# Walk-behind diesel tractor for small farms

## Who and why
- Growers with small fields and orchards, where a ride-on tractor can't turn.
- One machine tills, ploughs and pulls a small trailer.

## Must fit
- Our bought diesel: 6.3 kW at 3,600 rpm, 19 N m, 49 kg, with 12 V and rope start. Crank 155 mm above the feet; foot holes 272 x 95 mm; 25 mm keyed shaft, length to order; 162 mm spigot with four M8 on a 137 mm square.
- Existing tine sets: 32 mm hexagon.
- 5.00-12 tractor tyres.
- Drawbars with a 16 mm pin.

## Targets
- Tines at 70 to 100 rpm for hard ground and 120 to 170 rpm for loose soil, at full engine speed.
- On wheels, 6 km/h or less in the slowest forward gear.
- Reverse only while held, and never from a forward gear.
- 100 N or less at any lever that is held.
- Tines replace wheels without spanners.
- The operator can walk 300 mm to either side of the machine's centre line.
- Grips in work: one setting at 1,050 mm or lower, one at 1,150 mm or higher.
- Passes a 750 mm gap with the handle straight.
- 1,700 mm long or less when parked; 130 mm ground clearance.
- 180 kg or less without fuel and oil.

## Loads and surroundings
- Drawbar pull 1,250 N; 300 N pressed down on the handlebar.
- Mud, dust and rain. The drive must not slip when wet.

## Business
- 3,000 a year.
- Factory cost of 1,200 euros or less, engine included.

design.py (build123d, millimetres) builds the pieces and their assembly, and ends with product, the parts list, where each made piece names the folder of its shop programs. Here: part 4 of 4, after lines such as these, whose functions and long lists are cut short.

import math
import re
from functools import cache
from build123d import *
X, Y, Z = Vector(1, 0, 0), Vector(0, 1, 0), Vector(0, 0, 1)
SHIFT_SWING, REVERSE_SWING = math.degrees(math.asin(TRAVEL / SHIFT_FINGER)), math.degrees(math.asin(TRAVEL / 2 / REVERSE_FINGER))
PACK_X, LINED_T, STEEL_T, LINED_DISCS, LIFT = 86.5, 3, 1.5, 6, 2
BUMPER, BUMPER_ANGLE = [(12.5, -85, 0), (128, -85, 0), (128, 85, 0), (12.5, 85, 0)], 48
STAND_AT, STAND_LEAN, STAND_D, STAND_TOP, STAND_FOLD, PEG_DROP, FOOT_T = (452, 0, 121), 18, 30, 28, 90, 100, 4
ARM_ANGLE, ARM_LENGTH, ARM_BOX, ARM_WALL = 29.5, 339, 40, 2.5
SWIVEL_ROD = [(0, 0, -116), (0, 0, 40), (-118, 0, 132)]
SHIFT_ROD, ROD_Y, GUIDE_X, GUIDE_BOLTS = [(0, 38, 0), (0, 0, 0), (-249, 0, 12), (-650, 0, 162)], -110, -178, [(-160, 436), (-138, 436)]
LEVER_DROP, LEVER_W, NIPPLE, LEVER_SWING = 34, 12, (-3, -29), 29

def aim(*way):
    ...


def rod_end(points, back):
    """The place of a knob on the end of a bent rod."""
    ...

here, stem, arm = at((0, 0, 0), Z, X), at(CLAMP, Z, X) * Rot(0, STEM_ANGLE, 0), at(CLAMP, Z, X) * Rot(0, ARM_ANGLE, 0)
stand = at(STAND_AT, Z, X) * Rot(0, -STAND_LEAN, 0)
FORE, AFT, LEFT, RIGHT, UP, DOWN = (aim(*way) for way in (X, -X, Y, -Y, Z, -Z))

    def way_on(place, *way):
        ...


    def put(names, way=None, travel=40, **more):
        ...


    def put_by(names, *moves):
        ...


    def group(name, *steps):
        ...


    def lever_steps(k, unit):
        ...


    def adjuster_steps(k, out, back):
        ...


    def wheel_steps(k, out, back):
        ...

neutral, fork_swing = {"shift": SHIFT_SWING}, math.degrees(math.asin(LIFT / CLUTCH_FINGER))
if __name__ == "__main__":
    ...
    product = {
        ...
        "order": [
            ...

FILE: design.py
            group("gearbox", put("Gear case"), put("Main bearing inner 1, Main bearing outer 1", AFT, 160), put("Pinion bearing inner 1, Pinion bearing outer 1", AFT, 70),
                  group("counter", put("Countershaft"), put("Bevel shim 1", AFT, 90)), put_by("@counter", X * 82, Z * -120),
                  group("bushed idler", put("Idler"), put("Idler bush 1", AFT), put("Idler bush 2", FORE)),
                  group("idler", put("Idler shaft"), put("@bushed idler", FORE, 150), put("Idler washer", FORE, 50), put("Idler spring", FORE, 50)), put("@idler", AFT, 160),
                  group("main", put("Main shaft"), put("Sliding gear", FORE, 200), put("Pinion key", DOWN), put("Reverse pinion", FORE, 100)), put("@main", AFT, 220),
                  group("shift finger", put("Shift finger"), put("Shift pin", LEFT), put("Shift block 1", LEFT)), put_by("@shift finger", Z * -90, X * 10 + Y * 40, Z * -130),
                  group("shift shaft", put("Shift shaft"), put("Shift arm", RIGHT), put("O-ring 1", LEFT, 200), put("O-ring 2", LEFT)), put("@shift shaft", RIGHT, 210),
                  put("Finger pin 1", UP, 60), put("Gate", LEFT), put("Finger pin 2", FORE),
                  group("reverse finger", put("Reverse finger"), put("Reverse pin", RIGHT), put("Shift block 2", RIGHT)),
                  put_by("@reverse finger", Z * -50, Y * -70 + X * 25, Z * -150),
                  group("reverse shaft", put("Control shaft"), put("Reverse arm", LEFT), put("O-ring 3", RIGHT)), put("@reverse shaft", LEFT), put("Finger pin 3", AFT, 110),
                  put("High wheel", AFT, 70), put("Low wheel", AFT, 50), put("Detent body, Detent ball", RIGHT),
                  put("Main bearing inner 2, Main bearing outer 2, Counter bearing inner, Counter bearing outer", AFT, 50), put("Cover dowel 1-2", AFT),
                  put("Rear gasket", AFT, 60), group("rear cover", put("Rear cover"), put("Counter shim", FORE)),
                  put("@rear cover", AFT, 60), put("Cover bolt 1-7", AFT), put("PTO ring", AFT), put("PTO cap", AFT), put("Filler ring", AFT), put("Filler plug", AFT),
                  put("Breather ring", UP), put("Breather plug", UP)),
            put("@gearbox", UP, 80), put("Base bolt 1-4", DOWN),
            group("axle", put("Axle"), put("Crown wheel", LEFT, 160), put("Axle spacer", RIGHT, 180),
                  put("Axle bearing cone 1", RIGHT, 130), put("Axle bearing cone 2", LEFT, 130)),
            put("@axle", LEFT, 240), put("Side gasket", LEFT, 130),
            group("side cover", put("Side cover"), put("Axle shim 2", RIGHT), put("Axle bearing cup 2", RIGHT)), put("@side cover", LEFT, 130), put("Side bolt 1-6", LEFT),
            put("Axle seal 1", RIGHT, 100), put("Axle seal 2", LEFT, 100), put("Drain ring", RIGHT), put("Drain plug", RIGHT),
            put("Clutch finger 1-2", FORE, 110), group("clutch shaft", put("Clutch shaft"), put("Clutch arm", LEFT), put("O-ring 4", RIGHT, 130)),
            put("@clutch shaft", LEFT, 140),
            put("Finger pin 4-5", FORE, 110), put("Main spacer", FORE, 100), put("Release bearing", FORE, 80),
            group("clutch", put("Clutch hub"), *[put(f"{name} {k}", FORE) for k in range(1, LINED_DISCS + 1) for name in ("Lined disc", "Steel disc")][:-1],
                  put("Pressure plate", FORE),
                  put("Clutch post 1-4", AFT), put("Clutch spring 1-4", AFT), put("Lifter", AFT), put("Clutch bolt 1-4", FORE, 60)),
            put("@clutch", FORE, 80), put("Hub washer", FORE, 50), put("Hub bolt", FORE, 60), put("Bell gasket", FORE),
            group("basket", put("Basket hub"), put("Basket", FORE)),
            group("engine", put("Engine, Crankshaft, Fuel tank, Fuel cap, Fan plate, Fan cover, Recoil starter, Air cleaner, Silencer, Starter motor, "
                                "Key box, Governor plate, Governor knob"),
                  put("@basket", AFT), put("End washer 1", AFT), put("End bolt 1", AFT)),
            put("@engine", FORE, 60), put_by("Bell bolt 1-2", X * -32, Y * -170), put_by("Bell bolt 3-4", X * -32, Y * 170),
            group("carrier", put("Carrier"), put("Cross tube", FORE), put("Bumper", aim(*X.rotate(Axis.Y, -BUMPER_ANGLE))), put("Stand lug 1-2", DOWN),
                  put("Stand pin 1-2", LEFT, 50), put("Tube plug 1", RIGHT), put("Tube plug 2", LEFT)),
            put_by("@carrier", X * 20, Z * -120), put("Carrier bolt 1-4", FORE), put("Engine nut 1, Engine nut 3", RIGHT), put("Engine nut 2, Engine nut 4", LEFT),
            put("Engine bolt 1-4", DOWN, 50),
            group("stand", put("Stand leg"), put("Stand foot", DOWN), put("Stand peg", RIGHT, 150)), put("@stand", way_on(stand, 0, 0, -1), 80),
            put("Stand bolt", LEFT, 60), put("Stand nut", RIGHT), put("Stand spring", LEFT),
            group("hitch", put("Hitch plate"), put("Hitch cheek 1-2", AFT), put("Clevis", AFT, 80), put("Rear bar", UP)), put("@hitch", AFT), put("Hitch bolt 1-4", AFT),
            group("hitch pin", put("Hitch pin"), put("Hitch collar", DOWN, 100)), put("@hitch pin", UP, 100), put("Hitch clip", AFT, 50),
            group("mount", put("Stem mount"), put("Swivel nut", DOWN), put("Swivel pin", UP), *adjuster_steps(2, UP, DOWN)), put("@mount", UP),
            put("Mount nut 1, Mount nut 3", RIGHT), put("Mount nut 2, Mount nut 4", LEFT, 50), put("Mount bolt 1-4", UP),
            group("stem", put("Stem"), put("Stem head", way_on(stem, -1, 0, 0), 100), put("Stem floor", DOWN, 80), put("Swivel post", UP, 110),
                  put("Tool box", way_on(stem, 0, 0, -1)), put("Rosette 1", way_on(stem, -1, 0, 0), 60)),
            put("@stem", UP),
            group("swivel lever", put("Swivel lever"), put("Swivel collar", DOWN, 130), put("Swivel knob", way_on(here * rod_end(SWIVEL_ROD, 0), 0, 0, 1))),
            put("@swivel lever", UP, 130),
            group("bar", put("Handle arm"), put("Handlebar", way_on(arm, -1, 0, 0)), put("Rosette 2", RIGHT), *lever_steps(1, "Throttle body, Throttle lever"),
                  *lever_steps(2, "Stop switch")),
            put_by("@bar", Y * 4, Vector(-80, 0, 0).rotate(Axis.Y, ARM_ANGLE)), put("Clamp pin", LEFT, 120), put("Arm pin", way_on(arm, 0, 0, 1), 50),
            put("Tilt lever", RIGHT),
            group("rod", put("Shift rod"), put("Rod guide", along="Shift rod-1"), put("Shift knob", way_on(here * rod_end(SHIFT_ROD, 0), 0, 0, 1))), put("@rod", RIGHT),
            put_by("Rod nut", Y * 14, Z * 60), put("Guide bolt 1-2", RIGHT), put_by("Guide nut 1-2", Y * 14, X * -90),
            group("tray", put("Battery tray"), put("Battery leg 1", RIGHT), put("Battery leg 2", LEFT), put("Right battery rod", RIGHT), put("Left battery rod", LEFT),
                  put("Battery pad 1", LEFT, 20), put("Battery pad 2", RIGHT, 20), *adjuster_steps(1, AFT, FORE)), put("@tray", UP, 300),
            put("Leg bolt 1-2", RIGHT), put("Leg bolt 3-4", LEFT), put("Battery", UP, 200), put("Battery bar", UP), put("Wing nut 1-2", UP),
            put("Side bar 1", RIGHT), put("Side bar 2", LEFT), put("Bar bolt 1", RIGHT), put("Bar bolt 2", LEFT), put("Fender spacer 1-12", UP, 20), put("Right fender", RIGHT, 220),
            put("Left fender", LEFT, 220),
            put("Flap 1-2", UP), put("Fender bolt 1-12", DOWN), put("Fender nut 1-12", UP, 20), *wheel_steps(1, RIGHT, LEFT), *wheel_steps(2, LEFT, RIGHT)],
        "rolls": {"along": [1, 0, 0], "wheels": [["axle", "Tyre-1"], ["axle", "Tyre-2"]], "driven_by": "axle"},
        "show": [{"move": {"clutch lever": LEVER_SWING}, "seconds": 0.6}, {"move": {"shift": 2 * SHIFT_SWING}, "seconds": 0.6}, {"move": neutral, "seconds": 0.3},
                 {"move": {"reverse lever": LEVER_SWING}, "seconds": 0.4}, {"move": {"reverse lever": 0}, "seconds": 0.3}, {"move": {"shift": 0}, "seconds": 0.3},
                 {"move": {"stand": STAND_FOLD, "throttle": 50}, "seconds": 0.6}, {"move": {"clutch lever": 0}, "seconds": 0.4},
                 {"move": {"crank": 7200}, "seconds": 3, "steady": True}],
        "spec": {"volts": 12, "work": [{"drive": "clutch lever", "by": "hand", "out": "release", "travel": LIFT}],
                 "loads": [{"joint": "crank", "newton_metres": 19}, {"on": "Clevis-1", "newtons": 1250, "way": AFT}, {"on": "Handlebar-1", "newtons": 300, "way": DOWN}]},
    }
